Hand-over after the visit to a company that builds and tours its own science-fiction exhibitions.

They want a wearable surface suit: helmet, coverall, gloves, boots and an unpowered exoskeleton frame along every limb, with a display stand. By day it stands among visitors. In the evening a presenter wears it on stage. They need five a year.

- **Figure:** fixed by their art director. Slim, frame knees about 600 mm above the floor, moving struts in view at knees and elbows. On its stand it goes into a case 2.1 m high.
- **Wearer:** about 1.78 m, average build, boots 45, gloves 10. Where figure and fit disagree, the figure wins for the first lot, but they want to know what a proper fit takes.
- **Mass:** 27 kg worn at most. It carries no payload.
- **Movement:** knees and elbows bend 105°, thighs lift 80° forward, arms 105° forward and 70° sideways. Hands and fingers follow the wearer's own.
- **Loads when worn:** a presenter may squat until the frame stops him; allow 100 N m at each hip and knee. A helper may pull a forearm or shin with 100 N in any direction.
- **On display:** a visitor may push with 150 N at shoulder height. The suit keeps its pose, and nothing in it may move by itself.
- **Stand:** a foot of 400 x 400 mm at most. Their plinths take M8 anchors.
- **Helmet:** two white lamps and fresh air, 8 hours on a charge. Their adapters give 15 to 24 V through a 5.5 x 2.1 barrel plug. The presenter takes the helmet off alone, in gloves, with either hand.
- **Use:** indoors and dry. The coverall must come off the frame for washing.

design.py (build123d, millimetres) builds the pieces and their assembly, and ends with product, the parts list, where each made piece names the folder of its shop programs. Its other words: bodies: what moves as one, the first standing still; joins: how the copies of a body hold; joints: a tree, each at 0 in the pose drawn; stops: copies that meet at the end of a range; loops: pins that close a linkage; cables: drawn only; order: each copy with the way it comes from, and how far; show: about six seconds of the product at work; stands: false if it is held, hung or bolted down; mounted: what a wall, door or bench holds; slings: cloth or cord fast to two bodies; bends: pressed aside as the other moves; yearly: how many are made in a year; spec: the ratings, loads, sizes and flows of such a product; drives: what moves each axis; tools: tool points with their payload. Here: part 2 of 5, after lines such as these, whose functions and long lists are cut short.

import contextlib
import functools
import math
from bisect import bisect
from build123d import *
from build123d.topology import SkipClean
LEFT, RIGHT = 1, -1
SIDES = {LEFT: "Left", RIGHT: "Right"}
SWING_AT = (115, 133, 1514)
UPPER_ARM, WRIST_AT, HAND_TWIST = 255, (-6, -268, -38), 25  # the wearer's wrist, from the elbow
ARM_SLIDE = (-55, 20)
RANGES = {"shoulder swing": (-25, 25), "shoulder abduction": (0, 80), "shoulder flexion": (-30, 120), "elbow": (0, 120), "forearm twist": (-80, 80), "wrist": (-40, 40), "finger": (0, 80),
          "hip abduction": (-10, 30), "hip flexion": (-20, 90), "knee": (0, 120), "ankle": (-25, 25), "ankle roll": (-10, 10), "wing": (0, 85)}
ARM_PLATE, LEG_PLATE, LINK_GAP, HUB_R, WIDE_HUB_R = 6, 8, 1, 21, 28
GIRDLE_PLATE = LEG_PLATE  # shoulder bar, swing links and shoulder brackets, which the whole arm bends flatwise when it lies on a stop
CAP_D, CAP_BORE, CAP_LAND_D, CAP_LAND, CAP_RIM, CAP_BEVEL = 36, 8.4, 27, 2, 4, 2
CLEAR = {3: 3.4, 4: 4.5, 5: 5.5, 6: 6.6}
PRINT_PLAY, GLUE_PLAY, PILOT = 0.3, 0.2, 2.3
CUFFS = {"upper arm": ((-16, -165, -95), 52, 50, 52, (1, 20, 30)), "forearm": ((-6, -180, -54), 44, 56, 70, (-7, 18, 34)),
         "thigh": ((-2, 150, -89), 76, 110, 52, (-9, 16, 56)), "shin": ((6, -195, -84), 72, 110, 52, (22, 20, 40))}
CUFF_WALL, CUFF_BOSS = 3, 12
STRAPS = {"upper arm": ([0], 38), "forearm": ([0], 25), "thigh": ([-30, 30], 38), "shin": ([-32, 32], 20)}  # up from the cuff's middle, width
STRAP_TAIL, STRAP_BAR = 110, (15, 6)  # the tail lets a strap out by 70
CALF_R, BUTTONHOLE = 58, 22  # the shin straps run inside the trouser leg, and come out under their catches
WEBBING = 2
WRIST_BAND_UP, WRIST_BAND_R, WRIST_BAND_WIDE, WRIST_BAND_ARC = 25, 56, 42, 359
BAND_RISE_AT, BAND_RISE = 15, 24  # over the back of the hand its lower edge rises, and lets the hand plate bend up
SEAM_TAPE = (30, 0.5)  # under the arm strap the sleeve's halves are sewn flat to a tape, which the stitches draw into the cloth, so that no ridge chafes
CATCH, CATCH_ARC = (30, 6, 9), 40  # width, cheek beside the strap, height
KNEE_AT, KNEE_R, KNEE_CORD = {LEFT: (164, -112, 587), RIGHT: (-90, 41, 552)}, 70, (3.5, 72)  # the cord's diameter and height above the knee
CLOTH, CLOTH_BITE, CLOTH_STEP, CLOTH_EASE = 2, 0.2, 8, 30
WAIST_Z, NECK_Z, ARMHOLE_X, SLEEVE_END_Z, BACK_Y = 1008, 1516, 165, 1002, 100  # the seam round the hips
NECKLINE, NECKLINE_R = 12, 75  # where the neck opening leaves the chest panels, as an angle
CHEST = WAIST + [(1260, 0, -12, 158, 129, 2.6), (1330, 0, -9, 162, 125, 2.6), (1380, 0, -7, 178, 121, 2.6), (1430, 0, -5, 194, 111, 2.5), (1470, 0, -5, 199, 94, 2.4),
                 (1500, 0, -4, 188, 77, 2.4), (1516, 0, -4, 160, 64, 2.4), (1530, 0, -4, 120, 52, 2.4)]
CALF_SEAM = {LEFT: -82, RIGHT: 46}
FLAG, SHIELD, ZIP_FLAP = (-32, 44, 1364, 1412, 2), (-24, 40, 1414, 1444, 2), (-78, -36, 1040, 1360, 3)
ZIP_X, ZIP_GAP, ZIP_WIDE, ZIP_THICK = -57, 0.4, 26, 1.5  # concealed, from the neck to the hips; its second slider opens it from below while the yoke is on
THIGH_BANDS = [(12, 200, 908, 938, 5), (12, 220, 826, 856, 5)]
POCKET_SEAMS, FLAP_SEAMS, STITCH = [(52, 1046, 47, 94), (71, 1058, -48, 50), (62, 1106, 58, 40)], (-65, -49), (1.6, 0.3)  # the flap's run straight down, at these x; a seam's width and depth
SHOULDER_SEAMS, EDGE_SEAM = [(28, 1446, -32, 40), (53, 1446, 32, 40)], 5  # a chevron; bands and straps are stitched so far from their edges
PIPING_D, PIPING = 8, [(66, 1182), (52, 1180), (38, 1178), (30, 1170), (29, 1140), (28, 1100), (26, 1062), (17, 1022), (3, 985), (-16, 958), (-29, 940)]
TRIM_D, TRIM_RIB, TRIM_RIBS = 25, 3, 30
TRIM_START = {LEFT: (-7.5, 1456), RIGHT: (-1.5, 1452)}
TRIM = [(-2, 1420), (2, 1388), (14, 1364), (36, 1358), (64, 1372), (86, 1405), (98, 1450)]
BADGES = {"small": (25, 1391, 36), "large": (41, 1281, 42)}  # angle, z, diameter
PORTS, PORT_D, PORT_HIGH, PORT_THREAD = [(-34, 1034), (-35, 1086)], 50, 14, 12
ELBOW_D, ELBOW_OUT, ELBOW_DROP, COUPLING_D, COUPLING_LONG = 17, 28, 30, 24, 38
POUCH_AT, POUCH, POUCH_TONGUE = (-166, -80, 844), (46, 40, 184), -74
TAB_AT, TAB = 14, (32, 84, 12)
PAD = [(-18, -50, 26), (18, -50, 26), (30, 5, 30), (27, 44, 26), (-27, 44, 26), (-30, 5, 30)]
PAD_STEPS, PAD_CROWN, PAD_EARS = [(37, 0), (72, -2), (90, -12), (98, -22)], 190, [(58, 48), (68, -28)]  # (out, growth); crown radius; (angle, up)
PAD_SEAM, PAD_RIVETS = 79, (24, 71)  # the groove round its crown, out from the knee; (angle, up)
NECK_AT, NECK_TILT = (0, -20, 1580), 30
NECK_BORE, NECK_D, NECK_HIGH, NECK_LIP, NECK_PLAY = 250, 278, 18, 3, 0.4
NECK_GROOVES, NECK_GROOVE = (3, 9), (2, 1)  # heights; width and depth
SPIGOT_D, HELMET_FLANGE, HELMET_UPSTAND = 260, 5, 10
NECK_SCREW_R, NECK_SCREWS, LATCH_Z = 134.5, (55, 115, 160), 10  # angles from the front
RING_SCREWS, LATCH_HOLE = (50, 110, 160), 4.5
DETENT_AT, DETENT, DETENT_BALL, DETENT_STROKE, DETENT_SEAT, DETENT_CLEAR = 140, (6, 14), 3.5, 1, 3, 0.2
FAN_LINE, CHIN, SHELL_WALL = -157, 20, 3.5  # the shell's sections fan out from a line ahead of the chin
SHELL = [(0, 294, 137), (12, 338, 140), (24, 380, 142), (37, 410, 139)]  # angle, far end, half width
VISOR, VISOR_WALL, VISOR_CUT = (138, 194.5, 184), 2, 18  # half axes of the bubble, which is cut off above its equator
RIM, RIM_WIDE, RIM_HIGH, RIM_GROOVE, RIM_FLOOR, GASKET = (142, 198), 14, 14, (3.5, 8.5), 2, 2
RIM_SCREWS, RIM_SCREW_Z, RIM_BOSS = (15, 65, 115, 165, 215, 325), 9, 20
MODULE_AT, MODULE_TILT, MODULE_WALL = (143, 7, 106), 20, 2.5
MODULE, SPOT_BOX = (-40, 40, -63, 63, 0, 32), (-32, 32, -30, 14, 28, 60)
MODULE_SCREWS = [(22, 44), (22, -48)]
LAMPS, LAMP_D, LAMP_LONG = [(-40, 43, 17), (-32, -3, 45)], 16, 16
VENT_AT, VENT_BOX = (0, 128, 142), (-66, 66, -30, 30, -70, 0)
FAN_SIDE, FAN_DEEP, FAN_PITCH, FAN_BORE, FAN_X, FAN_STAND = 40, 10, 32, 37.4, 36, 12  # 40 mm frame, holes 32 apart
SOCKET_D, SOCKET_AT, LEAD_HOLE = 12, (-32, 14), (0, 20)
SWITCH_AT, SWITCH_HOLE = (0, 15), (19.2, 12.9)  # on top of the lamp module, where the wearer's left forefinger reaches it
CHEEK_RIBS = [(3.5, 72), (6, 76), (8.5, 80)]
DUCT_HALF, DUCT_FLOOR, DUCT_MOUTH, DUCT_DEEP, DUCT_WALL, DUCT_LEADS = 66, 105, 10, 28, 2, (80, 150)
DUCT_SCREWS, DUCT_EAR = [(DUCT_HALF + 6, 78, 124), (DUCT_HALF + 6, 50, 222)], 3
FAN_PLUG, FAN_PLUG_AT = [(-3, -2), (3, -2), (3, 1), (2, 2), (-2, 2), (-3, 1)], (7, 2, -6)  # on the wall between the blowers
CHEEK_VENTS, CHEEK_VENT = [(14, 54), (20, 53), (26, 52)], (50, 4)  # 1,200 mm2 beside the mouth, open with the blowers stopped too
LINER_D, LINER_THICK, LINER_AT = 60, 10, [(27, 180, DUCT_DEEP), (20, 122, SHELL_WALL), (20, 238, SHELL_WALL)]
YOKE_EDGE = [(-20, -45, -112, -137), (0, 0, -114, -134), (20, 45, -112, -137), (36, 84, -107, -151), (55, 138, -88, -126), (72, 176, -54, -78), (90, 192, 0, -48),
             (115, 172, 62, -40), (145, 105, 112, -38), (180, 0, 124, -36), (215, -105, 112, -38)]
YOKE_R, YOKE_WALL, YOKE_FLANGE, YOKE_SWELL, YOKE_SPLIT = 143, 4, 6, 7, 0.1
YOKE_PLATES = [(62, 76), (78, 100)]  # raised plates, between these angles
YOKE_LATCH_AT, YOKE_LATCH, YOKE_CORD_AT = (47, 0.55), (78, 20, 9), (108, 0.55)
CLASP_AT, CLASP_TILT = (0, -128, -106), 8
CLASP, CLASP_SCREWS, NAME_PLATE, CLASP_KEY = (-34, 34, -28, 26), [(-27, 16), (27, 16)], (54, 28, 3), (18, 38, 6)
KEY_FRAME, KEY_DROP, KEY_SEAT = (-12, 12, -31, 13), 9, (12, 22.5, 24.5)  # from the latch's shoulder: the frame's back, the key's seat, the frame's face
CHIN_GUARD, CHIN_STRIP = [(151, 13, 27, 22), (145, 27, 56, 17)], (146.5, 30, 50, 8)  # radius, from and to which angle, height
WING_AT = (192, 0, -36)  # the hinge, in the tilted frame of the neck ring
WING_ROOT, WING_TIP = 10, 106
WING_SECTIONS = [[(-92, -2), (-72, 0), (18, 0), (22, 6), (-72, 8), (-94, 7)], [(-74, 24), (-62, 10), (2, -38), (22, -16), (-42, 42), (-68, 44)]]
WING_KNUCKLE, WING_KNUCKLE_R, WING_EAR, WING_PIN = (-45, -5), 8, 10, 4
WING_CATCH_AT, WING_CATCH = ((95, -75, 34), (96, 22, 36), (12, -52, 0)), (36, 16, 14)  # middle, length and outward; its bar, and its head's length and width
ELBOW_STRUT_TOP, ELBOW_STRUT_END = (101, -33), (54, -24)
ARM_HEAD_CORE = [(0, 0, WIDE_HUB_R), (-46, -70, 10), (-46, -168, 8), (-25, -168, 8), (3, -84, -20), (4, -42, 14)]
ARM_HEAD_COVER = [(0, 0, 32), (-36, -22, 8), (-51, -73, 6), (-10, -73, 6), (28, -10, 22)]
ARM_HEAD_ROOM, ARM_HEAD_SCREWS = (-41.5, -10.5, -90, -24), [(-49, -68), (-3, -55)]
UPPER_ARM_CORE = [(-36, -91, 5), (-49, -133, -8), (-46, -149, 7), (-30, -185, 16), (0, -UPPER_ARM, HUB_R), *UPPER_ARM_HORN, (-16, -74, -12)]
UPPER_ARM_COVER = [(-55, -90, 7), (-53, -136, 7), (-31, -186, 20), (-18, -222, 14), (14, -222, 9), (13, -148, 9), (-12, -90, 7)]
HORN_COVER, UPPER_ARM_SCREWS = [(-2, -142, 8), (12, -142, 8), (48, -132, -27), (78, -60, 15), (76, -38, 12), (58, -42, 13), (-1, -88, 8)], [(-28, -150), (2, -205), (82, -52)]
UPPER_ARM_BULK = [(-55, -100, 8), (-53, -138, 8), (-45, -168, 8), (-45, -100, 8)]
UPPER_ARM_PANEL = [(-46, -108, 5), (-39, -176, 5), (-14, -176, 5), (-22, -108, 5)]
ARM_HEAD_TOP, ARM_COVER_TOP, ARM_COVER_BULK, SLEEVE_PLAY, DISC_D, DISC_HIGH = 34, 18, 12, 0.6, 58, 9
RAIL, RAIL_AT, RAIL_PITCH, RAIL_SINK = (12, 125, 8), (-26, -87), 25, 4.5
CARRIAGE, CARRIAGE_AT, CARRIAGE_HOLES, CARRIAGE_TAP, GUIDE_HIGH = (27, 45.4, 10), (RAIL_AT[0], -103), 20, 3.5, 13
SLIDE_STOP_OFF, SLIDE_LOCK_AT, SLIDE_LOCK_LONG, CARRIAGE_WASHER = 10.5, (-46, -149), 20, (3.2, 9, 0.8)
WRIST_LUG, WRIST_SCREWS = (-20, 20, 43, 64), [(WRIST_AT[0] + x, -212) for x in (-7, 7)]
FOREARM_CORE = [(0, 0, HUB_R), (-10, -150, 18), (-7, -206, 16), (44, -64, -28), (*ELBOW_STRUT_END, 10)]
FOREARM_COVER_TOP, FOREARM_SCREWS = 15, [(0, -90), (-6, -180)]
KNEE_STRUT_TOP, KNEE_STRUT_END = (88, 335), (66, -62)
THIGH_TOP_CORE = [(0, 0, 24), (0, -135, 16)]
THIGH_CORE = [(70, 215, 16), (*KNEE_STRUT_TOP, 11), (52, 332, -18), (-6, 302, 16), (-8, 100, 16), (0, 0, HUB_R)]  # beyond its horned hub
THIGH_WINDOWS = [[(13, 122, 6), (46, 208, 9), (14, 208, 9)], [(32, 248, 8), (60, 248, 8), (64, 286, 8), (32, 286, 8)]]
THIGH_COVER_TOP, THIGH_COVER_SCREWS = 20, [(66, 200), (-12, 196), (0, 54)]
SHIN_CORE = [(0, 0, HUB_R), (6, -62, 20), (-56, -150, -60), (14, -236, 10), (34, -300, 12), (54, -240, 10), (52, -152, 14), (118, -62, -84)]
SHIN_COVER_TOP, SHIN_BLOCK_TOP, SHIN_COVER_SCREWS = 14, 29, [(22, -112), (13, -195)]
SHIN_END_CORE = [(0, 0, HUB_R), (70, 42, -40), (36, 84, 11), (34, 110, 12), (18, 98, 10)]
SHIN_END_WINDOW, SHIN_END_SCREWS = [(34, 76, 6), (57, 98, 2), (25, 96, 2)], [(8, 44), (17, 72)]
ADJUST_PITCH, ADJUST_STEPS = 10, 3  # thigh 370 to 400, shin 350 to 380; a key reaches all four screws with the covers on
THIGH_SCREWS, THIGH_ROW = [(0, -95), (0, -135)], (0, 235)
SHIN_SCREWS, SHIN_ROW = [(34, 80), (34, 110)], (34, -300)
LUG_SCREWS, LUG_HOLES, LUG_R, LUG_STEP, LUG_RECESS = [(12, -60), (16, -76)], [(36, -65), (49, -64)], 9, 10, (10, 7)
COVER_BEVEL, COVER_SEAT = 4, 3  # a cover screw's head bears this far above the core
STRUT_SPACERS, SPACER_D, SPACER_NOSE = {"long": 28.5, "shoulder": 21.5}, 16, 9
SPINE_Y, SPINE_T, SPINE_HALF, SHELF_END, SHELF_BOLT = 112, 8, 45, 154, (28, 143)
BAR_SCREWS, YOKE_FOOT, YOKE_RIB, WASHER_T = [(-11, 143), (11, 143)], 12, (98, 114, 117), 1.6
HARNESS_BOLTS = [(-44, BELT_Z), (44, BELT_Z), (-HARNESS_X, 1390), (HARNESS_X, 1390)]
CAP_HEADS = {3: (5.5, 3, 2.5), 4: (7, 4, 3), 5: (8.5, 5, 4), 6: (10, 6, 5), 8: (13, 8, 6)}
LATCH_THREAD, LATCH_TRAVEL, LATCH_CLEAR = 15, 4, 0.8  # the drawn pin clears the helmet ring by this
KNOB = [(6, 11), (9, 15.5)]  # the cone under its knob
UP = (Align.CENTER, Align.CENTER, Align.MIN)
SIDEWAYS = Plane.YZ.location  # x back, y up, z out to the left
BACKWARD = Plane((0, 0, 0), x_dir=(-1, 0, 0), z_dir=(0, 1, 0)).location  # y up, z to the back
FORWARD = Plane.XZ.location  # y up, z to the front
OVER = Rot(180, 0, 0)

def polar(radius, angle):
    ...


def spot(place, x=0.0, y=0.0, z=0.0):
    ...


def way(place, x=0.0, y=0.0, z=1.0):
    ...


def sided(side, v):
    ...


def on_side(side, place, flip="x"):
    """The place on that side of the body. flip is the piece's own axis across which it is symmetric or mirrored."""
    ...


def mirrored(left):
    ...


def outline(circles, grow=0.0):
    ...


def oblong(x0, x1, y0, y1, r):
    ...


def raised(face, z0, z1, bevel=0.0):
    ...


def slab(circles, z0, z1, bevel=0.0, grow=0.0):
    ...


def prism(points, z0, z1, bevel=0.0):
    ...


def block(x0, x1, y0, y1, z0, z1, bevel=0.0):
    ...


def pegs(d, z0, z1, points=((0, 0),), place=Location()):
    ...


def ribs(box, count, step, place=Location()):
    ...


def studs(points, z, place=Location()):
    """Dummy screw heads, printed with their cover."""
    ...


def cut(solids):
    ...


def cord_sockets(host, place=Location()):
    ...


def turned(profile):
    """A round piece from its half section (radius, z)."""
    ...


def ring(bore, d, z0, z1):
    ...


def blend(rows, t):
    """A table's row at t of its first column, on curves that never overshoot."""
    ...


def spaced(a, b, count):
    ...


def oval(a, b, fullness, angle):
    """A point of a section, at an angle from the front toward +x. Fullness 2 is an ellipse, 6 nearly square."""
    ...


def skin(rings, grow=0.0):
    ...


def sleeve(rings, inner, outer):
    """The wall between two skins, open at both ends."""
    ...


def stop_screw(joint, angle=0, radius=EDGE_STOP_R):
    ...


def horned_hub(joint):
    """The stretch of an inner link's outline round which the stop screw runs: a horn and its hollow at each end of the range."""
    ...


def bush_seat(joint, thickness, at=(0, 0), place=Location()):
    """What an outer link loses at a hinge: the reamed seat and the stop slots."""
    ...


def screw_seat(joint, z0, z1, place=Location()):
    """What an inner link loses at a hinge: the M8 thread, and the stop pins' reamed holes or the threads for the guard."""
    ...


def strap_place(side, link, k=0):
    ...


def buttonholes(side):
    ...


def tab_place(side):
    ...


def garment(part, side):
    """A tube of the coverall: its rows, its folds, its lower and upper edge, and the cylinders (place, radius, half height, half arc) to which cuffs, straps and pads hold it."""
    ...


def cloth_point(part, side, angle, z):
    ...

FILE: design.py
def cloth_place(part, side, angle, z):
    """A place on the cloth, as if on the left: y up and z out."""
    across = cloth_point(part, side, angle + 2, z) - cloth_point(part, side, angle - 2, z)
    up = cloth_point(part, side, angle, z + 3) - cloth_point(part, side, angle, z - 3)
    return Plane(cloth_point(part, side, angle, z), x_dir=across, z_dir=across.cross(up)).location


@functools.cache
def cloth_rings(part, side):
    rows, _, low, high, _ = garment(part, side)
    low, high = low - 12, min(high + 12, rows[-1][0])
    count, step = {"chest": (64, CLOTH_STEP), "trouser": (48, CLOTH_STEP / 2)}.get(part, (40, CLOTH_STEP))
    return [[sided(side, cloth_point(part, side, side * 360 * (k + 0.5) / count, z)) for k in range(count)] for z in spaced(low, high, round((high - low) / step))]


@functools.cache
def cloth_tube(part, side):
    return sleeve(cloth_rings(part, side), -CLOTH, 0)


def panel_box(part, side, front):
    """A panel ends at the side seams, at its upper and lower edge, and at the armhole, the zip or the centre seam."""
    rows, _, low, high, _ = garment(part, side)
    seam = CALF_SEAM[side] if part == "calf" else round(blend(rows, (low + high) / 2)[1])
    across = sorted(side * x for x in {"chest": (side * ZIP_X + ZIP_GAP / 2 if front else -ARMHOLE_X, ARMHOLE_X), "upper sleeve": (ARMHOLE_X, 400)}.get(part, (0, 400)))
    return (*across, *((-300, seam) if front else (seam, 300)), low, high)


def panel(part, side, front):
    with SkipClean(), BuildPart() as cloth:
        add(cloth_tube(part, LEFT if part == "chest" else side))
        add(block(*panel_box(part, side, front)), mode=Mode.INTERSECT)
        if part == "chest" and not front:
            cut(pegs(CLEAR[6], BACK_Y - 10, BACK_Y + 5, HARNESS_BOLTS, BACKWARD))
        if part == "calf":
            cut([pegs(BUTTONHOLE, -8, 4, place=on_side(side, place))[0] for place in buttonholes(side) if (place.position.Y < CALF_SEAM[side]) == front])
    return cloth.part


def patch_rings(part, sizes):
    return [r for r in cloth_rings(part, LEFT) if sizes[2] - 3 * CLOTH_STEP < r[0].Z < sizes[3] + 3 * CLOTH_STEP]


def patch(part, sizes):
    x0, x1, z0, z1, thick = sizes
    with BuildPart() as cloth:
        add(sleeve(patch_rings(part, sizes), 0, thick))
        add(block(x0, x1, -300, round(blend(garment(part, LEFT)[0], z0)[1]) - 10, z0, z1), mode=Mode.INTERSECT)
    return cloth.part


def topstitched(part, side, seams):
    wide, deep = STITCH
    under = skin(cloth_rings(part, side), -deep)
    with SkipClean(), BuildPart() as cloth:
        add(panel(part, side, front=True))
        for angle, z, slope, long in seams:
            cut(block(-long / 2, long / 2, -wide / 2, wide / 2, -15, 8).moved(on_side(side, cloth_place(part, side, angle, z) * Rot(0, 0, slope))) - under)
    return cloth.part


def make_chest_front():
    return topstitched("chest", LEFT, POCKET_SEAMS)


def make_chest_back():
    return panel("chest", LEFT, front=False)


def make_left_trouser_front():
    return panel("trouser", LEFT, front=True)


def make_left_trouser_back():
    return panel("trouser", LEFT, front=False)


def make_right_trouser_front():
    return panel("trouser", RIGHT, front=True)


def make_right_trouser_back():
    return panel("trouser", RIGHT, front=False)


def make_left_calf_front():
    return panel("calf", LEFT, front=True)


def make_left_calf_back():
    return panel("calf", LEFT, front=False)


def make_right_calf_front():
    return panel("calf", RIGHT, front=True)


def make_right_calf_back():
    return panel("calf", RIGHT, front=False)


def make_left_upper_sleeve_front():
    return topstitched("upper sleeve", LEFT, SHOULDER_SEAMS)


def make_left_upper_sleeve_back():
    return panel("upper sleeve", LEFT, front=False)


def make_right_upper_sleeve_front():
    return topstitched("upper sleeve", RIGHT, SHOULDER_SEAMS)


def make_right_upper_sleeve_back():
    return panel("upper sleeve", RIGHT, front=False)


def make_left_lower_sleeve_front():
    return panel("lower sleeve", LEFT, front=True)


def make_left_lower_sleeve_back():
    return panel("lower sleeve", LEFT, front=False)


def make_right_lower_sleeve_front():
    return panel("lower sleeve", RIGHT, front=True)


def make_right_lower_sleeve_back():
    return panel("lower sleeve", RIGHT, front=False)


def make_chest_side():
    return panel("chest", RIGHT, front=True)


def make_shoulder_panel():
    """Closes the coverall between front and back, from the neck to the armhole."""
    _, _, wide, deep, fullness = blend(CHEST, NECK_Z)
    points = [oval(wide, deep, fullness, a) for a in spaced(NECKLINE, 180 - NECKLINE, 16)]
    with BuildPart() as cloth:
        with BuildSketch():
            with BuildLine():
                for k in range(0, 16, 2):
                    ThreePointArc(*points[k:k + 3])
                RadiusArc(points[-1], points[0], NECKLINE_R)
            make_face()
        extrude(amount=CLOTH)
    return cloth.part


def make_zip():
    sizes = (ZIP_X - ZIP_WIDE / 2, ZIP_X + ZIP_WIDE / 2, WAIST_Z + 4, NECK_Z - 4)
    with BuildPart() as tape:
        add(sleeve(patch_rings("chest", sizes), -CLOTH - ZIP_THICK, -CLOTH))
        add(block(*sizes[:2], -300, -20, *sizes[2:]), mode=Mode.INTERSECT)
    return tape.part


def make_flag_patch():
    return patch("chest", FLAG)


def make_shield_patch():
    return patch("chest", SHIELD)


def make_zip_flap():
    (wide, deep), (_, _, low, high, thick) = STITCH, ZIP_FLAP
    under = skin(patch_rings("chest", ZIP_FLAP), thick - deep)
    with SkipClean(), BuildPart() as flap:
        add(patch("chest", ZIP_FLAP))
        for x in FLAP_SEAMS:
            cut(block(x - wide / 2, x + wide / 2, -300, -100, low - 1, high + 1) - under)
    return flap.part


def thigh_band(sizes):
    (wide, deep), (x0, x1, low, high, thick) = STITCH, sizes
    under = skin(patch_rings("trouser", sizes), thick - deep)
    with SkipClean(), BuildPart() as band:
        add(patch("trouser", sizes))
        cut(Part() + [block(x0 - 1, x1 + 1, -300, -55, z - wide / 2, z + wide / 2) for z in (low + EDGE_SEAM, high - EDGE_SEAM)] - under)
    return band.part


def make_upper_thigh_band():
    return thigh_band(THIGH_BANDS[0])


def make_lower_thigh_band():
    return thigh_band(THIGH_BANDS[1])


def cord(places, lift, radii):
    """The sections of a cord that runs so high over those places on the cloth, with its radii at even steps."""
    path = Edge.make_spline([spot(p, z=lift) for p in places])
    out = way(places[len(places) // 2])
    planes = [Plane(path @ t, x_dir=(path % t).cross((path % t).cross(out)), z_dir=path % t) for t in spaced(0, 1, len(radii) - 1)]
    return [Wire.make_circle(r, plane) for r, plane in zip(radii, planes)]


def along_cloth(points, count):
    rows = [(k, *p) for k, p in enumerate(points)]
    return [blend(rows, t) for t in spaced(0, len(points) - 1, count)]


def make_pocket_piping():
    places = [cloth_place("chest" if z > WAIST_Z else "trouser", LEFT, a, z) for a, z in along_cloth(PIPING, 20)]
    with BuildPart() as piping:
        add(Solid.make_loft(cord(places, PIPING_D / 2 - CLOTH_BITE, [PIPING_D / 2] * 60), ruled=True))
    return piping.part


def shoulder_trim(side):
    drop = tab_place(LEFT).position.Z - tab_place(side).position.Z
    places, r = [cloth_place("upper sleeve", side, a, z - drop) for a, z in [TRIM_START[side], *TRIM]], TRIM_D / 2
    with SkipClean(), BuildPart() as trim:
        add(Solid.make_loft(cord(places, r + 1, [r - TRIM_RIB * (k % 3 == 0) for k in range(3 * TRIM_RIBS + 1)]), ruled=True))
        cut(Solid.make_loft(cord(places, r + 1, [r - TRIM_RIB - CLOTH / 2] * (TRIM_RIBS + 1))[1:], ruled=True))
    return trim.part


def make_left_shoulder_trim():
    return shoulder_trim(LEFT)


def make_right_shoulder_trim():
    return mirrored(shoulder_trim(RIGHT))


def sector(r0, r1, a0, a1, wide):
    """A stretch of a band round z, between two radii and two angles."""
    return Solid.revolve(Face.make_rect(r1 - r0, wide, Plane.XZ).moved(Rot(0, 0, a0) * Pos((r0 + r1) / 2, 0, 0)), a1 - a0, Axis.Z)


def edge_seams(radius, a0, a1, wide):
    return [sector(radius - STITCH[1], radius + 0.1, a0, a1, STITCH[0]).moved(Pos(0, 0, s * (wide / 2 - EDGE_SEAM))) for s in (-1, 1)]


def catch_bar(link, wide):
    inside = CUFFS[link][1] + WEBBING
    return sector(inside, inside + STRAP_BAR[1], CATCH_ARC, CATCH_ARC + math.degrees(STRAP_BAR[0] / inside), wide)


def strap(link):
    radius, wide = CUFFS[link][1], STRAPS[link][1]
    limb, over = CALF_R if link == "shin" else radius, radius + WEBBING + STRAP_BAR[1]
    fold, end = math.degrees(WEBBING / radius), CATCH_ARC + math.degrees(STRAP_BAR[0] / (radius + WEBBING))
    tail = radius if link == "shin" else radius + WEBBING + 0.2
    with SkipClean(), BuildPart() as band:
        add(sector(limb, limb + WEBBING, CATCH_ARC, 360 - CATCH_ARC, wide))
        for turn, foot in ((Location(), tail), (OVER, radius)):
            add([s.moved(turn) for s in (sector(limb, over, CATCH_ARC - fold, CATCH_ARC, wide), sector(over, over + WEBBING, CATCH_ARC - fold, end + fold, wide), sector(foot, over, end, end + fold, wide))])
        add(sector(radius, radius + WEBBING, -end, -CATCH_ARC, wide))
        add(sector(tail, tail + WEBBING, end, end + math.degrees(STRAP_TAIL / tail), wide))
        if link == "thigh":
            cut(edge_seams(limb + WEBBING, 150, 355 - end, wide))
    return band.part


def make_arm_strap():
    return strap("upper arm")


def make_forearm_strap():
    return strap("forearm")


def make_thigh_strap():
    return strap("thigh")


def make_shin_strap():
    return strap("shin")


def make_seam_tape():
    (wide, thick), across = SEAM_TAPE, 2 * CUFFS["upper arm"][1]
    return ring(across - 2 * thick, across, -wide / 2, wide / 2)


def make_wrist_band():
    """Wraps the wrist bearing; its ends meet on the side of the palm."""
    r, wide, half = WRIST_BAND_R + GLUE_PLAY / 2, WRIST_BAND_WIDE, WRIST_BAND_ARC / 2
    with BuildPart() as band:
        add(sector(r, r + WEBBING, -half, half, wide))
        cut(Solid.make_loft([Wire.make_rect(4 * WEBBING, wide, Plane.XZ).moved(Rot(0, 0, a) * Pos(r, 0, polar(BAND_RISE, a)[0] - wide)) for a in range(-105, 106, 15)]))
        cut(edge_seams(r + WEBBING, -half, half, wide)[1])
    return band.part


def cuff(link, catches=True):
    """A saddle that is screwed to its link and strapped to the limb. It is the same either way up, so both sides share it."""
    (back, level, out), radius, high, arc, (_, _, apart) = CUFFS[link]
    half, screws = polar(radius, arc)[1], [(x - back, y - level) for x, y in cuff_screws(link)]
    (ups, strap_wide), (wide, cheek, deep), inside = STRAPS[link], CATCH, radius + WEBBING
    tall, slot = strap_wide + 2 * cheek, CATCH_ARC - math.degrees(2 * WEBBING / radius)
    ends = [Pos(0, 0, up) * turn for up in ups for turn in (Location(), OVER)]
    with BuildPart() as saddle:
        Cylinder(inside + CUFF_WALL, high)
        add(slab(oblong(-half, half, -high / 2, high / 2, 14), 0, 2 * radius).moved(SIDEWAYS), mode=Mode.INTERSECT)
        add(slab([(*p, CUFF_BOSS / 2) for p in screws], radius - 10, -out).moved(SIDEWAYS))
        for end in ends * catches:
            place = end * Rot(0, 0, CATCH_ARC) * Pos(inside + CUFF_WALL, 0, 0) * SIDEWAYS
            add(slab(oblong(-wide / 2, wide / 2, -tall / 2, tall / 2, 5), -4, deep, 2).moved(place))
            cut(block(-11, -8, 5 - tall / 2, tall / 2 - 5, 4, deep).moved(place))
        cut([*pegs(2 * radius, -high, high), sector(radius - 1, inside, slot, 360 - slot, 2 * high)])
        cut([sector(radius, 2 * radius, slot, 90, strap_wide + 1.5).moved(end) for end in ends])
        add([catch_bar(link, tall - 2).moved(end) for end in ends])
        if -out - radius > 3 * CUFF_BOSS:  # a tall foot has a window between its upper and lower screws
            cut(slab(oblong(inside + CUFF_WALL + 3, -out - 5, (CUFF_BOSS - apart) / 2, (apart - CUFF_BOSS) / 2, 4), -half, half).moved(FORWARD))
        cut(pegs(5, -out - 13, -out, screws, SIDEWAYS))  # M4 inserts, 5 across
    return saddle.part


def make_upper_arm_cuff():
    return cuff("upper arm")


def make_forearm_cuff():
    return cuff("forearm", catches=False)


def make_thigh_cuff():
    return cuff("thigh")


def make_shin_cuff():
    return cuff("shin")


def make_strap_tab():
    """The stepped tab below the shoulder trim, on the arm strap."""
    wide, long, deep = TAB
    with BuildPart() as tab:
        add(slab(oblong(-wide / 2, wide / 2, -19, 19, 4), 0, deep, 3))
        add(slab(oblong(3 - wide / 2, wide / 2 - 3, 19 - long, 0, 5), 6, deep - 1, 2))
        cut(ribs((-wide / 2, wide / 2, 8, 10, deep - 3, deep), 4, (0, -14, 0)) + ribs((3 - wide / 2, -2, -16, 16, 0, 6), 2, (wide / 2 - 1, 0, 0)))
    return tab.part


def make_knee_pad():
    """y is up and z forward, from the middle of the knee."""
    def cap(inset):
        steps = Solid.make_loft([outline(PAD, grow - inset / 2).outer_wire().moved(Pos(0, 0, out - inset)) for out, grow in PAD_STEPS], ruled=True)
        return steps & pegs(2 * (PAD_CROWN - inset), -100, 100, place=Pos(0, 5, PAD_STEPS[-1][0] - 1 - PAD_CROWN) * Rot(0, 90, 0))[0]
    upright = Rot(90, 0, 0)
    with BuildPart() as pad:
        add(slab(PAD, PAD_STEPS[0][0], KNEE_R + 8, grow=5))
        add(pegs(2 * KNEE_R + 14, -100, 100, place=upright), mode=Mode.INTERSECT)  # bonding flange
        add(cap(0))
        for angle, up in PAD_EARS:
            for s in (-1, 1):
                place = Rot(0, s * angle, 0) * Pos(0, up, KNEE_R)
                add(slab([(0, 0, 12), (-s * 20, 0, 15)], -8, 4.5, 1).moved(place))
                add(ring(4, 10, 4, 6.5).moved(place))
        add([ring(3, 7, 5, 9).moved(Rot(0, s * PAD_RIVETS[0], 0) * Pos(0, PAD_RIVETS[1], KNEE_R)) for s in (-1, 1)])
        cut(slab(PAD, PAD_SEAM, PAD_SEAM + 1.5) - cap(0.8))
        cut(pegs(2 * (KNEE_R - CLOTH_BITE), -100, 100, place=upright))
        cut(cap(4.5))
    return pad.part


def badge_profile(size):
    r = BADGES[size][2] / 2
    return [(0, 0), (r, 0), (r, 2), (r - 2, 4), (r - 5, 4), (r - 6, 3), (8, 3), (7, 5), (0, 5)]


def make_small_badge():
    return turned(badge_profile("small"))


def make_large_badge():
    return turned(badge_profile("large"))


def port_profile():
    r = PORT_D / 2
    return [(PORT_THREAD / 2, 0), (r, 0), (r, 4), (r - 3, 6), (13, 8), (11, PORT_HIGH), (PORT_THREAD / 2, PORT_HIGH)]


def make_hose_port():
    return turned(port_profile())


def make_hose_elbow():
    bend = ELBOW_D * 0.7
    with BuildPart() as elbow:
        with BuildLine(Plane.YZ):
            FilletPolyline((0, 0), (0, ELBOW_OUT), (-ELBOW_DROP, ELBOW_OUT), radius=bend)
        with BuildSketch():
            Circle(ELBOW_D / 2)
        sweep()
        for plane in (Plane.XY, Plane((0, -ELBOW_DROP, ELBOW_OUT), z_dir=(0, 1, 0))):
            with BuildSketch(plane):
                RegularPolygon(11, 6)
            extrude(amount=8)
            add(pegs(PORT_THREAD, -9, 0, place=plane.location))
    return elbow.part


def make_hose_coupling():
    r, bore = COUPLING_D / 2, (PORT_THREAD + GLUE_PLAY) / 2
    return turned([(bore, 0), (r - 2, 0), (r, 2), (r, COUPLING_LONG - 2), (r - 2, COUPLING_LONG), (bore, COUPLING_LONG)])


def make_thigh_pouch():
    wide, deep, long = POUCH
    thigh, tongue = CUFFS["thigh"][1], Pos(POUCH_AT).inverse() * on_side(RIGHT, strap_place(RIGHT, "thigh", 1) * Rot(0, 0, POUCH_TONGUE), "y")
    with SkipClean(), BuildPart() as pouch:
        add(block(-wide / 2 + 3, wide / 2 + 10, -deep / 2 + 3, deep / 2 + 20, -long / 2 + 5, long / 2, 4))
        add(block(-wide / 2, wide / 2, -deep / 2, deep / 2, -long / 2, -20, 2))
        cut(block(-wide / 2 + 6, wide / 2 + 6, -deep / 2 + 6, deep / 2 + 17, -38, long / 2 - 3))
        cut(block(-wide / 2 + 4, wide / 2 - 7, -deep / 2 + 4, deep / 2 - 5, -long / 2 + 5, -30))
        add(block(thigh, thigh + WEBBING + 6, -10, 20, -18, 18).moved(tongue))  # bonded to the thigh strap
        cut(block(-wide / 2, wide, deep / 2, 2 * deep, -long / 2, -42))  # clears the thigh cuff
        cut(pegs(2 * (thigh + WEBBING), -long, STRAPS["thigh"][1] / 2 + 1, place=tongue))
        cut(skin([r for r in cloth_rings("trouser", RIGHT) if r[0].Z < POUCH_AT[2] + long], -CLOTH_BITE).moved(Pos(POUCH_AT).inverse()))
    return pouch.part


NECK = Rot(NECK_TILT, 0, 0)
SHELL_BASE = NECK_HIGH + HELMET_FLANGE
MODULE_PLACE = Pos(MODULE_AT) * Rot(MODULE_TILT, 0, 0) * SIDEWAYS
VENT_PLACE = Pos(VENT_AT) * BACKWARD
SOCKET_PLACE = Pos(MODULE[1], *SOCKET_AT) * Rot(0, 90, 0)
SWITCH_PLACE = Pos(SWITCH_AT[0], MODULE[3], SWITCH_AT[1]) * Rot(-90, 0, 0)
WING_PLACE = NECK * Pos(WING_AT)
WING_CATCH_PLACE = Plane(*WING_CATCH_AT).location
CLASP_PLACE = Pos(CLASP_AT) * Rot(CLASP_TILT, 0, 0) * FORWARD
LATCH_R = SPIGOT_D / 2 + LATCH_CLEAR + LATCH_THREAD
RELEASE_PLACE = Pos(0, -LATCH_R, LATCH_Z) * FORWARD


def shell_plane(angle):
    return NECK * Pos(0, FAN_LINE, SHELL_BASE) * Rot(angle, 0, 0) * Pos(0, (CHIN + blend(SHELL, angle)[0]) / 2, 0)


def shell_point(angle, round_):
    far, half = blend(SHELL, angle)
    return spot(shell_plane(angle), *oval(half, (far - CHIN) / 2, 2, round_))


def shell_place(angle, round_):
    """A place on the shell: x runs round it and z out."""
    across = shell_point(angle, round_ + 1) - shell_point(angle, round_ - 1)
    return Plane(shell_point(angle, round_), x_dir=across, z_dir=across.cross(shell_point(angle + 1, round_) - shell_point(angle - 1, round_))).location


VISOR_PLACE = shell_plane(SHELL[-1][0])


def round_neck(radius, z, angles):
    """Places that look outward from the neck ring, at those angles on both sides."""
    return [Rot(0, 0, s * a) * Pos(0, -radius, z) * FORWARD for a in angles for s in (1, -1)]


def neck_screws():
    return [(s * polar(NECK_SCREW_R, a)[1], -polar(NECK_SCREW_R, a)[0]) for s in (1, -1) for a in NECK_SCREWS]


def neck_ring_profile():
    bore, seat, r = NECK_BORE / 2, SPIGOT_D / 2 + NECK_PLAY, NECK_D / 2
    return [(bore, 0), (r, 0), (r, NECK_HIGH - 2), (r - 2, NECK_HIGH), (seat + 1, NECK_HIGH), (seat, NECK_HIGH - 1), (seat, NECK_LIP), (bore, NECK_LIP)]


def make_neck_ring():
    with BuildPart() as neck:
        add(turned(neck_ring_profile()))
        cut([ring(NECK_D - 2 * NECK_GROOVE[1], NECK_D, z, z + NECK_GROOVE[0]) for z in NECK_GROOVES])
        cut(pegs(4, 0, NECK_HIGH, neck_screws()))
        cut(pegs(8, -LATCH_THREAD - 2, 0, place=RELEASE_PLACE))  # M8 x 1 for the latch
        for place in round_neck(NECK_D / 2, LATCH_Z, [DETENT_AT]):
            cut(pegs(DETENT[0], -10, 1, place=place))
    return neck.part


def helmet_ring_profile():
    bore, seat, r, top = NECK_BORE / 2, SPIGOT_D / 2, NECK_D / 2, SHELL_BASE + HELMET_UPSTAND
    return [(bore, NECK_LIP + 1), (seat - 1, NECK_LIP + 1), (seat, NECK_LIP + 2), (seat, NECK_HIGH), (r, NECK_HIGH), (r, SHELL_BASE), (seat, SHELL_BASE), (seat, top - 1), (seat - 1, top), (bore, top)]

def make_helmet_ring():
    with BuildPart() as helmet:
        add(turned(helmet_ring_profile()))
        cut(pegs(LATCH_HOLE, -LATCH_THREAD - 7, 0, place=RELEASE_PLACE))
        for place in round_neck(SPIGOT_D / 2, LATCH_Z, [DETENT_AT]):
            cut(pegs(DETENT_SEAT, -6, 1, place=place))
        for place in round_neck(SPIGOT_D / 2, SHELL_BASE + HELMET_UPSTAND / 2, RING_SCREWS):
            cut(pegs(3, -6, 1, place=place))
    return helmet.part


def oval_ring(outer, inner, z0, z1):
    """A ring along the visor's edge, between two distances in from the rim's outside."""
    edge = lambda inset: Wire([Edge.make_ellipse(RIM[0] - inset, RIM[1] - inset)])
    return raised(Face(edge(outer), [edge(inner)]), z0, z1)


def fan_screws():
    return [(x + s * FAN_PITCH / 2, s * FAN_PITCH / 2) for x in (-FAN_X, FAN_X) for s in (-1, 1)]


def duct_screws():
    """The faces of the shell's four bosses; x points away from the duct."""
    return [on_side(side, Pos(at) * FORWARD, "y") for at in DUCT_SCREWS for side in SIDES]


def fan_plug(x):
    """Where the blower at x is plugged in: z runs up."""
    return VENT_PLACE * Pos(math.copysign(FAN_PLUG_AT[0], x), *FAN_PLUG_AT[1:]) * Rot(-90, 0, 0)


def shell_rings():
    return [[shell_point(a, 15 * k) for k in range(24)] for a in spaced(0, SHELL[-1][0], 10)]


def make_helmet_shell():
    rings, (vent_long, vent_wide) = shell_rings(), CHEEK_VENT
    room = skin(rings, -SHELL_WALL).cut(*(pegs(10, -30, 0, place=place)[0] for place in duct_screws()))
    x0, x1, y0, y1, z0, z1 = VENT_BOX
    with BuildPart() as shell:
        add(skin(rings))
        ear = slab([(-52, -34, 8), (20, -46, 12), (20, 44, 12), (-44, 36, 8)], -60, 0, 2).moved(MODULE_PLACE)
        ear = ear.cut(*ribs((-58, -42, -36, -33, -2, 1), 3, (0, 7, 0), MODULE_PLACE), slab([(-50, -6, 4), (-47, 22, 3)], -2, 1).moved(MODULE_PLACE))
        cheek = [ear] + [slab([(-28, 0, 2.5), (28, 0, 2.5)], -6, 1.5).moved(shell_place(*at)) for at in CHEEK_RIBS]
        add(cheek + [solid.mirror(Plane.YZ) for solid in cheek])
        add(slab(oblong(x0, x1, y0, y1, 10), z0, z1, 2).moved(VENT_PLACE))
        cut(room)
        vents = [slab([(s * (vent_long - vent_wide) / 2, 0, vent_wide / 2) for s in (-1, 1)], -10, 2).moved(shell_place(*at)) for at in CHEEK_VENTS]
        cut(vents + [vent.mirror(Plane.YZ) for vent in vents])
        cut(slab(oblong(x0, x1, y0, y1, 10), z0 + 5, z1 - 3, grow=-3).moved(VENT_PLACE))
        add(oval_ring(4.5, RIM_WIDE, -3, 0).moved(VISOR_PLACE))  # the land to which the rim is bonded
        add(ring(SPIGOT_D, NECK_D - 1, SHELL_BASE, SHELL_BASE + HELMET_UPSTAND).moved(NECK))
        cut(pegs(SPIGOT_D + PRINT_PLAY, SHELL_BASE - 1, SHELL_BASE + HELMET_UPSTAND + 0.5, place=NECK))
        seats = round_neck(NECK_D / 2, SHELL_BASE + HELMET_UPSTAND / 2, RING_SCREWS)
        cut([pegs(*hole, place=NECK * place)[0] for place in seats for hole in ((CLEAR[3], -12, 0), (6.5, -4, 12))])
        for fan in (VENT_PLACE * Pos(x, 0) for x in (-FAN_X, FAN_X)):  # each blower sits on a duct, so that it draws only outside air
            add(slab(oblong(-FAN_SIDE / 2, FAN_SIDE / 2, -FAN_SIDE / 2, FAN_SIDE / 2, 3), -FAN_STAND, -2, grow=1).moved(fan))
            cut(pegs(FAN_BORE, -FAN_STAND, -3, place=fan))
            cut([slot & pegs(FAN_BORE - 1, -4, 1, place=fan)[0] for slot in ribs((-20, 20, -16.5, -11.5, -4, 1), 5, (0, 7, 0), fan)])
        cut(pegs(PILOT, -FAN_STAND, -1.5, fan_screws(), VENT_PLACE))
        cut(pegs(4, -6, 0, MODULE_SCREWS, MODULE_PLACE) + pegs(8, -40, 0, [LEAD_HOLE], MODULE_PLACE))  # M3 inserts; way for the blowers' leads
        cut([pegs(4, -6, 0, place=place)[0] for place in duct_screws()])
    return shell.part


def make_air_duct():
    """A channel over the blowers. It comes out with four screws, and leaves their leads behind."""
    rings = [points[12:] + points[:12] for points in shell_rings()]
    stretch = lambda inset: block(inset - DUCT_HALF, DUCT_HALF - inset, -100, VENT_AT[1], DUCT_FLOOR + inset, SHELL[-1][1])
    with BuildPart() as duct:
        add(sleeve(rings, -DUCT_DEEP, -SHELL_WALL - PRINT_PLAY))
        add(stretch(0), mode=Mode.INTERSECT)
        split(bisect_by=Plane(VISOR_PLACE).offset(-DUCT_MOUTH), keep=Keep.BOTTOM)
        cut(stretch(DUCT_WALL) - skin(rings, DUCT_WALL - DUCT_DEEP))
        cut(slab([(*DUCT_LEADS, 3.5), (VENT_AT[1], DUCT_LEADS[1], 3.5)], DUCT_HALF - DUCT_WALL - 1, DUCT_HALF).moved(SIDEWAYS))
        add([slab(oblong(-7.5, 5, -5, 5, 1), 0, DUCT_EAR).cut(*pegs(CLEAR[3], 0, DUCT_EAR)).moved(place) for place in duct_screws()])
    return duct.part


def rim_screws():
    ends = [(Vector(RIM[0] * c, RIM[1] * s, RIM_SCREW_Z), Vector(c / RIM[0], s / RIM[1])) for c, s in (polar(1, a) for a in RIM_SCREWS)]
    return [Plane(p, x_dir=(0, 0, 1), z_dir=out).location for p, out in ends]


def make_visor_rim():
    with SkipClean(), BuildPart() as rim:
        add(oval_ring(0, RIM_WIDE, 0, RIM_HIGH).moved(VISOR_PLACE))
        cut(oval_ring(*RIM_GROOVE, RIM_FLOOR, RIM_HIGH).moved(VISOR_PLACE))
        add([block(-4, 4, -4, 4, -RIM_BOSS, 2 - RIM_WIDE).moved(VISOR_PLACE * place) for place in rim_screws()])
        cut([pegs(*hole, place=VISOR_PLACE * place)[0] for place in rim_screws() for hole in ((CLEAR[3], -5, 1), (PILOT, -RIM_BOSS, -5))])
    return rim.part


def gasket_face():
    """Two ovals of arcs, just inside the rim's groove."""
    def edge(inset):
        points = [((RIM[0] - inset) * c, (RIM[1] - inset) * s) for c, s in (polar(1, 7.5 * k) for k in range(49))]
        return Wire([Edge.make_three_point_arc(*points[k:k + 3]) for k in range(0, 48, 2)])
    return Face(edge(RIM_GROOVE[0] + PRINT_PLAY), [edge(RIM_GROOVE[1] - PRINT_PLAY)])


def make_visor_gasket():
    with BuildPart() as gasket:
        extrude(gasket_face(), GASKET, dir=(0, 0, 1))
    return gasket.part


VISOR_SEAT = RIM_FLOOR + 0.7 * GASKET  # the gasket is squeezed by 30 %


def bubble(inset):
    ball = Solid.make_sphere(1).rotate(Axis.Y, 90)
    a, b, c = (half - inset for half in VISOR)
    return ball.transform_geometry(Matrix([[a, 0, 0, 0], [0, b, 0, 0], [0, 0, c, -VISOR_CUT], [0, 0, 0, 1]]))


def make_visor():
    with BuildPart() as visor:
        add(bubble(0))
        split(bisect_by=Plane.XY)
        cut(bubble(VISOR_WALL))
        for place in rim_screws():
            cut(pegs(CLEAR[3], -12, 0, place=Pos(0, 0, -VISOR_SEAT) * place))
    return visor.part


def make_lamp_module():
    wall = MODULE_WALL
    with BuildPart() as module:
        for x0, x1, y0, y1, z0, z1 in (MODULE, SPOT_BOX):
            add(slab(oblong(x0, x1, y0, y1, 5), z0, z1, 2))
            add(block(x0 - 4, x1 - 4, y1 - 1, y1 + 2, z0, z1 + 1, 0.8))  # a peak over each lamp
        for (x0, x1, y0, y1, _, z1) in (MODULE, SPOT_BOX):
            cut(slab(oblong(x0, x1, y0, y1, 5), 0, z1 - wall - 1, grow=-wall))
        add(pegs(10, 0, MODULE[5] - 1, MODULE_SCREWS))
        cut(pegs(CLEAR[3], 0, 4, MODULE_SCREWS) + pegs(6.5, 4, MODULE[5], MODULE_SCREWS))
        cut(ribs((-26, 10, 30, 33, MODULE[5] - 1.5, MODULE[5]), 3, (0, 8, 0)))
        cut(slab(oblong(-32, 12, -56, -38, 3), MODULE[5] - 1.2, MODULE[5]))
        cut(ribs((MODULE[0], MODULE[0] + 1, -52, 24, 9, 11), 2, (0, 0, 11)))
        add(slab(oblong(-14, 20, -20, 2, 3), SPOT_BOX[5] - 1, SPOT_BOX[5] + 2, 1))
        for place in lamp_places():
            add(pegs(LAMP_D + 7, -6, 2, place=place))
            cut(pegs(LAMP_D + GLUE_PLAY, -LAMP_LONG, 2, place=place))
        cut(pegs(SOCKET_D + GLUE_PLAY, -4, 1, place=SOCKET_PLACE))
        with Locations(SWITCH_PLACE):
            Box(*SWITCH_HOLE, 4 * wall, mode=Mode.SUBTRACT)
            Box(*(side + 3 for side in SWITCH_HOLE), wall, align=UP, mode=Mode.SUBTRACT)  # its bezel lies sunk in the peak
    return module.part


def lamp_places():
    return [Pos(p) * Rot(0, -90, 0) for p in LAMPS]


def make_liner_pad():
    with BuildPart() as pad:
        Cylinder(LINER_D / 2, LINER_THICK, align=UP)
    return pad.part


def yoke_point(angle, down):
    """A point of the yoke, from the neck ring (down 0) to its lower edge (down 1)."""
    angle = (angle + 180) % 360 - 180
    top, edge = spot(NECK, *oval(YOKE_R, YOKE_R, 2, abs(angle)) + Vector(0, 0, -3)), Vector(*blend(YOKE_EDGE, abs(angle)))
    swell = (oval(1, 1, 2, abs(angle)) + Vector(0, 0, 0.4)) * (4 * YOKE_SWELL * down * (1 - down))
    return sided(1 if angle >= 0 else -1, top + (edge - top) * down + swell)


def yoke_place(angle, down):
    across = yoke_point(angle + 8, down) - yoke_point(angle - 8, down)
    up = yoke_point(angle, down - 0.1) - yoke_point(angle, down + 0.1)
    return Plane(yoke_point(angle, down), x_dir=across, z_dir=across.cross(up)).location


LATCH_SCREWS = [(-YOKE_LATCH[0] / 2 + 9, 0), (YOKE_LATCH[0] / 2 - 9, 0)]
LATCH_PLACE = yoke_place(*YOKE_LATCH_AT) * Pos(0, 0, 3)


def yoke_flange():
    """The neck ring's seat, with the guard that stands beside the helmet's key."""
    stretch = lambda r, a, b, high, z: sector(NECK_D / 2 + 1, r, a - 90, b - 90, high).moved(Pos(0, 0, z))
    with BuildPart() as flange:
        add(ring(NECK_BORE, 2 * YOKE_R + 4, -YOKE_FLANGE, 0))
        add([stretch(*row, row[3] / 2 - 0.5) for row in CHIN_GUARD])
        add(stretch(*CHIN_STRIP, LATCH_Z))
    return flange.part


@functools.cache
def yoke_half():
    rings = [[yoke_point(7.5 * k - 90, down) for k in range(48)] for down in spaced(1, 0, 8)]
    (y0, y1), r = WING_KNUCKLE, WING_KNUCKLE_R
    along = WING_PLACE * FORWARD
    foot = Pos(0, 0, SWING_AT[2] + LINK_GAP + GIRDLE_PLATE) * Pos(NECK_AT).inverse()
    with SkipClean(), BuildPart() as yoke:
        add(sleeve([points[24:] + points[:24] for points in rings], -YOKE_WALL, 0))
        add(yoke_flange().moved(NECK))
        for a, b in YOKE_PLATES:
            half = (yoke_point(a, 0.4) - yoke_point(b, 0.4)).length / 2
            place = yoke_place((a + b) / 2, 0.36)
            add(slab(oblong(-half, half, -15, 15, 4), -3.5, 3, 1.5).moved(place))
            add(studs([(6 - half, -9), (6 - half, 9), (half - 6, -9)], 3, place))
            cut(block(11 - half, 12.5 - half, -16, 16, 2, 3).moved(place))
        long, wide, _ = YOKE_LATCH
        add(slab(oblong(-long / 2, long / 2, -wide / 2, wide / 2, 3), -12, 0, 1, grow=3).moved(LATCH_PLACE))
        add(block(*CLASP, -12, 0).moved(CLASP_PLACE))
        cut(block(*CLASP, 0, 20).moved(CLASP_PLACE))
        add(block(-24, 14, y0 - WING_EAR, y1 + WING_EAR, -13, 14, 2).moved(WING_PLACE))
        top = RANGES["wing"][1]
        back = Vector(polar(r, top + 90))
        cut(prism([(0, 0), (40, 0), (40, 40), tuple(back + Vector(polar(40, top)))[:2], tuple(back)[:2]], -y1 - PRINT_PLAY, -y0 + PRINT_PLAY).moved(along))  # the wing's two stops
        cut(pegs(2 * (r + PRINT_PLAY), -y1 - PRINT_PLAY, -y0 + PRINT_PLAY, place=along))
        cut(prism([(-12, 30), (-12, 0), (40, 0), (40, 30)], -30, 100).moved(along) - pegs(2 * WING_ROOT - 1, -30, 100, place=along)[0] - block(-20, 0, y0, y1, 0, 20).moved(WING_PLACE))
        cut(pegs(WING_PIN + GLUE_PLAY, -y1 - WING_EAR - 30, -y0 + WING_EAR, place=along))
        add(block(0, SHELF_BOLT[0] + 12, YOKE_RIB[0], SHELF_END, 0, YOKE_FOOT).moved(foot))
        add(block(0, SHELF_BOLT[0] + 12, *YOKE_RIB[:2], 0, YOKE_RIB[2]).moved(foot))  # carries the neck ring down to the spine
        cut(pegs(CLEAR[6], 0, YOKE_FOOT, [SHELF_BOLT], foot) + pegs(10, 0, YOKE_FOOT, BAR_SCREWS[1:], foot))
        cut(pegs(NECK_D + 1, 0, 20, place=NECK))
        cut(pegs(CLEAR[4], -YOKE_FLANGE, 0, neck_screws()[:3], NECK) + pegs(8, -YOKE_FLANGE - 24, -YOKE_FLANGE, neck_screws()[:3], NECK))
        cut(pegs(PILOT, -13, 0, LATCH_SCREWS, LATCH_PLACE) + pegs(PILOT, -13, 0, CLASP_SCREWS, CLASP_PLACE))
        split(bisect_by=Plane.YZ.offset(YOKE_SPLIT))
    return yoke.part


def make_left_yoke():
    with SkipClean(), BuildPart() as yoke:
        add(yoke_half())
        cord_sockets("yoke", yoke_place(*YOKE_CORD_AT))
    return yoke.part


def make_right_yoke():
    return mirrored(yoke_half())


def make_yoke_latch():
    long, wide, high = YOKE_LATCH
    with BuildPart() as latch:
        add(slab(oblong(-long / 2, long / 2, -wide / 2, wide / 2, 3), 0, high - 3, 1))
        add(block(-16, 16, 4 - wide / 2, wide / 2 - 4, 1, high, 1.5))
        add(ribs((6, 22, -17, -1, 0, high + 2, 1.5), 2, (0, 18, 0)))
        for x, _ in LATCH_SCREWS:
            cut(slab(oblong(x - 6, x + 6, -6, 6, 2), 3, high))
        cut([block(-21, -19, -wide / 2, wide / 2, 3, high)] + pegs(CLEAR[3], 0, 3, LATCH_SCREWS))
    return latch.part


NAME_PLACE, KEY_PLACE = Pos(0, -12, 3), Pos(0, -KEY_DROP, KEY_SEAT[1])


def make_yoke_clasp():
    half = KEY_FRAME[1] + 0.5
    with BuildPart() as clasp:
        add(slab(oblong(*CLASP, 5), 0, 3, 1, grow=-PRINT_PLAY))
        add(ribs((-half - 3, -half, 8, 20, 2, 13, 1), 2, (2 * half + 3, 0, 0)))  # these keep the key upright
        cut(pegs(CLEAR[3], 0, 3, CLASP_SCREWS))
    return clasp.part


def make_key_frame():
    """Goes over the latch from behind and grips its knob; the key shuts it in."""
    (back, seat, face), (wide, long, _) = KEY_SEAT, CLASP_KEY
    with BuildPart() as frame:
        add(slab(oblong(*KEY_FRAME, 7), back, face, 1))
        cut(prism([(-14, back), (KEY_FRAME[2], back + 8), (KEY_FRAME[2], back)], -wide, wide).moved(SIDEWAYS))
        cut(slab(oblong(-wide / 2, wide / 2, -long / 2, long / 2, 5), 0, face, grow=PRINT_PLAY).moved(KEY_PLACE))
        cut(turned([(0, KNOB[0][1]), *((r + 0.1, z) for r, z in KNOB), (KNOB[1][0] + 0.1, face), (0, face)]))
    return frame.part


def make_clasp_key():
    wide, long, high = CLASP_KEY
    with BuildPart() as key:
        add(slab(oblong(-wide / 2, wide / 2, -long / 2, long / 2, 5), 0, high, 2))
    return key.part


def make_name_plate():
    with BuildPart() as plate:
        with BuildSketch():
            RectangleRounded(*NAME_PLATE[:2], 3)
        extrude(amount=NAME_PLATE[2])
    return plate.part


def wing_catch(floor, bar_top, head_top, grow=0):
    bar, long, wide = WING_CATCH
    return [slab(oblong(-bar, 0, -2.5, 2.5, 2), floor, bar_top, grow=grow), slab(oblong(-long / 2, long / 2, -wide / 2, wide / 2, 2), floor, head_top, grow=grow)]


def make_wing_catch():
    with BuildPart() as catch:
        add(wing_catch(0, 2, 4))
        cut([*pegs(4, 2, 4), block(4.5, 6, -4, 4, 2, 4)])
    return catch.part


@functools.cache
def make_left_wing():
    """The flap over the shoulder, which the rising arm lifts."""
    (y0, y1), r = WING_KNUCKLE, WING_KNUCKLE_R
    root, tip = ([Vector(x, y, z) for y, z in points] for x, points in zip((WING_ROOT, WING_TIP), WING_SECTIONS))
    at = lambda t, lift=0: Wire.make_polygon([a + (b - a) * t + Vector(0, 0, lift * (k > 2)) for k, (a, b) in enumerate(zip(root, tip))])
    with BuildPart() as wing:
        add(Solid.make_loft([at(0), at(0).moved(Pos(8, 0, 0)), at(0.3), at(0.33, 3), at(0.6, 3), at(0.63), at(0.72), at(0.76, 7), at(0.94, 6), at(1)], ruled=True))
        add(block(0, WING_ROOT + 2, y0, y1, 0, r))
        add(pegs(2 * r, -y1, -y0, place=FORWARD))
        cut(pegs(WING_PIN + PRINT_PLAY, -y1, -y0, place=FORWARD))
        cut(pegs(7, WING_TIP - 4, WING_TIP, [(-58, 34)], SIDEWAYS))
        cut(slab([(-40, 23, 6), (4, -16, 6)], WING_TIP - 2, WING_TIP).moved(SIDEWAYS))
        add([solid.moved(WING_CATCH_PLACE) for solid in wing_catch(-5, 0, 0, 1)])
    return wing.part


def make_right_wing():
    return mirrored(make_left_wing())


def cuff_screws(link):
    (_, up, _), _, _, _, (back, across, apart) = CUFFS[link]
    return [(back + u * across / 2, up + v * apart / 2) for u, v in ((-1, -1), (1, -1), (1, 1), (-1, 1))]


def adjust_row(start, screws):
    return [(start[0], start[1] + ADJUST_PITCH * k) for k in range(round(math.dist(*screws) / ADJUST_PITCH) + ADJUST_STEPS + 1)]


RAIL_SCREWS = [(RAIL_AT[0], RAIL_AT[1] + RAIL_PITCH * k) for k in range(-2, 3)]
CARRIAGE_TAPS = [(u * CARRIAGE_HOLES / 2, v * CARRIAGE_HOLES / 2) for u in (-1, 1) for v in (-1, 1)]
CARRIAGE_SCREWS = [(CARRIAGE_AT[0] + x, CARRIAGE_AT[1] + y) for x, y in CARRIAGE_TAPS]
SLIDE_STOPS = [(RAIL_AT[0] + s * SLIDE_STOP_OFF, CARRIAGE_AT[1] - end + s * (CARRIAGE[1] + CAP_HEADS[5][0]) / 2) for s, end in zip((1, -1), ARM_SLIDE)]
THIGH_HOLES, SHIN_HOLES = adjust_row(THIGH_ROW, THIGH_SCREWS), adjust_row(SHIN_ROW, SHIN_SCREWS)
# Flat cores: outline, thickness, windows, hinges at which it is the outer link, the hinge at which it is the inner one, tapped holes, plain holes
CORES = {
    "arm head": (ARM_HEAD_CORE, ARM_PLATE, [], [("shoulder flexion", (0, 0))], None, {6: [stop_screw("shoulder flexion")], 5: SLIDE_STOPS, 4: ARM_HEAD_SCREWS, 3: RAIL_SCREWS}, {}),
    "upper arm": (UPPER_ARM_CORE, ARM_PLATE, [], [("elbow", (0, -UPPER_ARM))], None, {6: [ELBOW_STRUT_TOP], 5: [SLIDE_LOCK_AT], 4: UPPER_ARM_SCREWS}, {4: cuff_screws("upper arm"), 3: CARRIAGE_SCREWS}),
    "forearm": (FOREARM_CORE, ARM_PLATE, [], [], "elbow", {6: [ELBOW_STRUT_END], 4: FOREARM_SCREWS + WRIST_SCREWS}, {4: cuff_screws("forearm")}),
    "thigh top": (THIGH_TOP_CORE, LEG_PLATE, [], [("hip flexion", (0, 0))], None, {8: [stop_screw("hip flexion")]}, {5: THIGH_SCREWS}),
    "thigh": (horned_hub("knee") + THIGH_CORE, LEG_PLATE, THIGH_WINDOWS, [], "knee", {6: [KNEE_STRUT_TOP], 5: THIGH_HOLES, 4: THIGH_COVER_SCREWS}, {4: cuff_screws("thigh")}),
    "shin": (SHIN_CORE, LEG_PLATE, [], [("knee", (0, 0))], None, {8: [stop_screw("knee")], 5: SHIN_HOLES + LUG_SCREWS, 4: SHIN_COVER_SCREWS}, {4: cuff_screws("shin")}),
    "shin end": (SHIN_END_CORE, LEG_PLATE, [], [("ankle", (0, 0))], None, {4: SHIN_END_SCREWS}, {5: SHIN_SCREWS}),
}


def core(link):
    shape, thick, windows, outer, inner, tapped, plain = CORES[link]
    with BuildPart() as plate:
        with BuildSketch():
            add(outline(shape))
            for window in windows:
                add(outline(window), mode=Mode.SUBTRACT)
        extrude(amount=thick)
        for joint, at in outer:
            cut(bush_seat(joint, thick, at))
        if inner:
            cut(screw_seat(inner, 0, thick))
        for d, points in [*tapped.items(), *((CLEAR[m], points) for m, points in plain.items())]:
            with Locations(*points):
                Hole(d / 2)
    return plate.part


def make_arm_head_link():
    return core("arm head")


def make_upper_arm_link():
    return core("upper arm")


def make_forearm_link():
    return core("forearm")


def make_thigh_top_link():
    return core("thigh top")


def make_thigh_link():
    return core("thigh")


def make_shin_link():
    return core("shin")


def make_shin_end_link():
    return core("shin end")


def cover_screws(link):
    return [at for at in CORES[link][5][4] if at not in WRIST_SCREWS]


def core_room(link):
    """What a cover loses for its core, for the screws that hold it, and for the heads of the cuff's screws."""
    shape, thick, _, outer, _, _, plain = CORES[link]
    screws = cover_screws(link)
    return [slab(shape, -30, thick, grow=PRINT_PLAY), *pegs(CLEAR[4], 0, 40, screws), *pegs(8.5, thick + COVER_SEAT, 40, screws), *pegs(8.5, 0, thick + COVER_SEAT, plain.get(4, [])),
            *pegs(CAP_D + 2, 0, 40, [at for _, at in outer])]


@functools.cache
def make_left_arm_head_cover():
    top, link = ARM_HEAD_TOP, ARM_PLATE + GUIDE_HIGH
    with BuildPart() as cover:
        add(slab(ARM_HEAD_COVER, ARM_PLATE, top, COVER_BEVEL))
        cord_sockets("arm head")
        cut([block(*ARM_HEAD_ROOM, 0, top - 4), *pegs(CAP_HEADS[5][0] + 1.5, 0, link, SLIDE_STOPS[:1])])  # the carriage runs up in here
        cut([block(ARM_HEAD_ROOM[0], 60, *ARM_HEAD_ROOM[2:], link - 1, top - 4), slab(HORN_COVER, link - 1, top - 5, grow=1).moved(Pos(0, -ARM_SLIDE[0]))])  # and the horn behind it
        cut([slab([(-30, -22, 1.5), (-42, -58, 1.5)], top - 1.5, top), *ribs((-30, -14, -70, -68, top - 1.5, top), 3, (0, 5, 0))])
        cut(core_room("arm head") + pegs(CAP_D + 8, top - 3, top) + pegs(ARM_PLATE + 2, 0, ARM_PLATE + 1.5, [stop_screw("shoulder flexion")]))
    return cover.part


def make_right_arm_head_cover():
    return mirrored(make_left_arm_head_cover())


@functools.cache
def make_left_upper_arm_cover():
    """Its upper end is a sleeve that slides over the arm head's cover."""
    top, (x, y, r) = ARM_COVER_TOP, ARM_HEAD_COVER[2]
    with BuildPart() as cover:
        add(slab(UPPER_ARM_COVER, 0, top, COVER_BEVEL))
        add(slab(UPPER_ARM_BULK, -ARM_COVER_BULK, 1))
        add(slab(UPPER_ARM_PANEL, top - 1, top + 2, 1.5))
        cut(slab(oblong(x - r, 60, y - r + ARM_SLIDE[0], 0, r), -30, ARM_HEAD_TOP - ARM_PLATE - GUIDE_HIGH + SLEEVE_PLAY, COVER_BEVEL, SLEEVE_PLAY))
        add(slab(HORN_COVER, ARM_PLATE, ARM_PLATE + COVER_SEAT, 1))
        cut(ribs((-70, 30, -92, -90, top - 1, top + 3), 2, (0, -102, 0)))
        cut(ribs((-34, -12, -204, -201, top - 1.5, top), 3, (3, -7, 0)) + ribs((-70, -55.5, -152, -149, 7, 13), 3, (1.2, -7, 0)))
        cut(pegs(6, 0, top + 2, [SLIDE_LOCK_AT]))
        cord_sockets("upper arm")
        cut(core_room("upper arm") + pegs(SPACER_D + 2, 0, top, [ELBOW_STRUT_TOP]))
    return cover.part


def make_right_upper_arm_cover():
    return mirrored(make_left_upper_arm_cover())
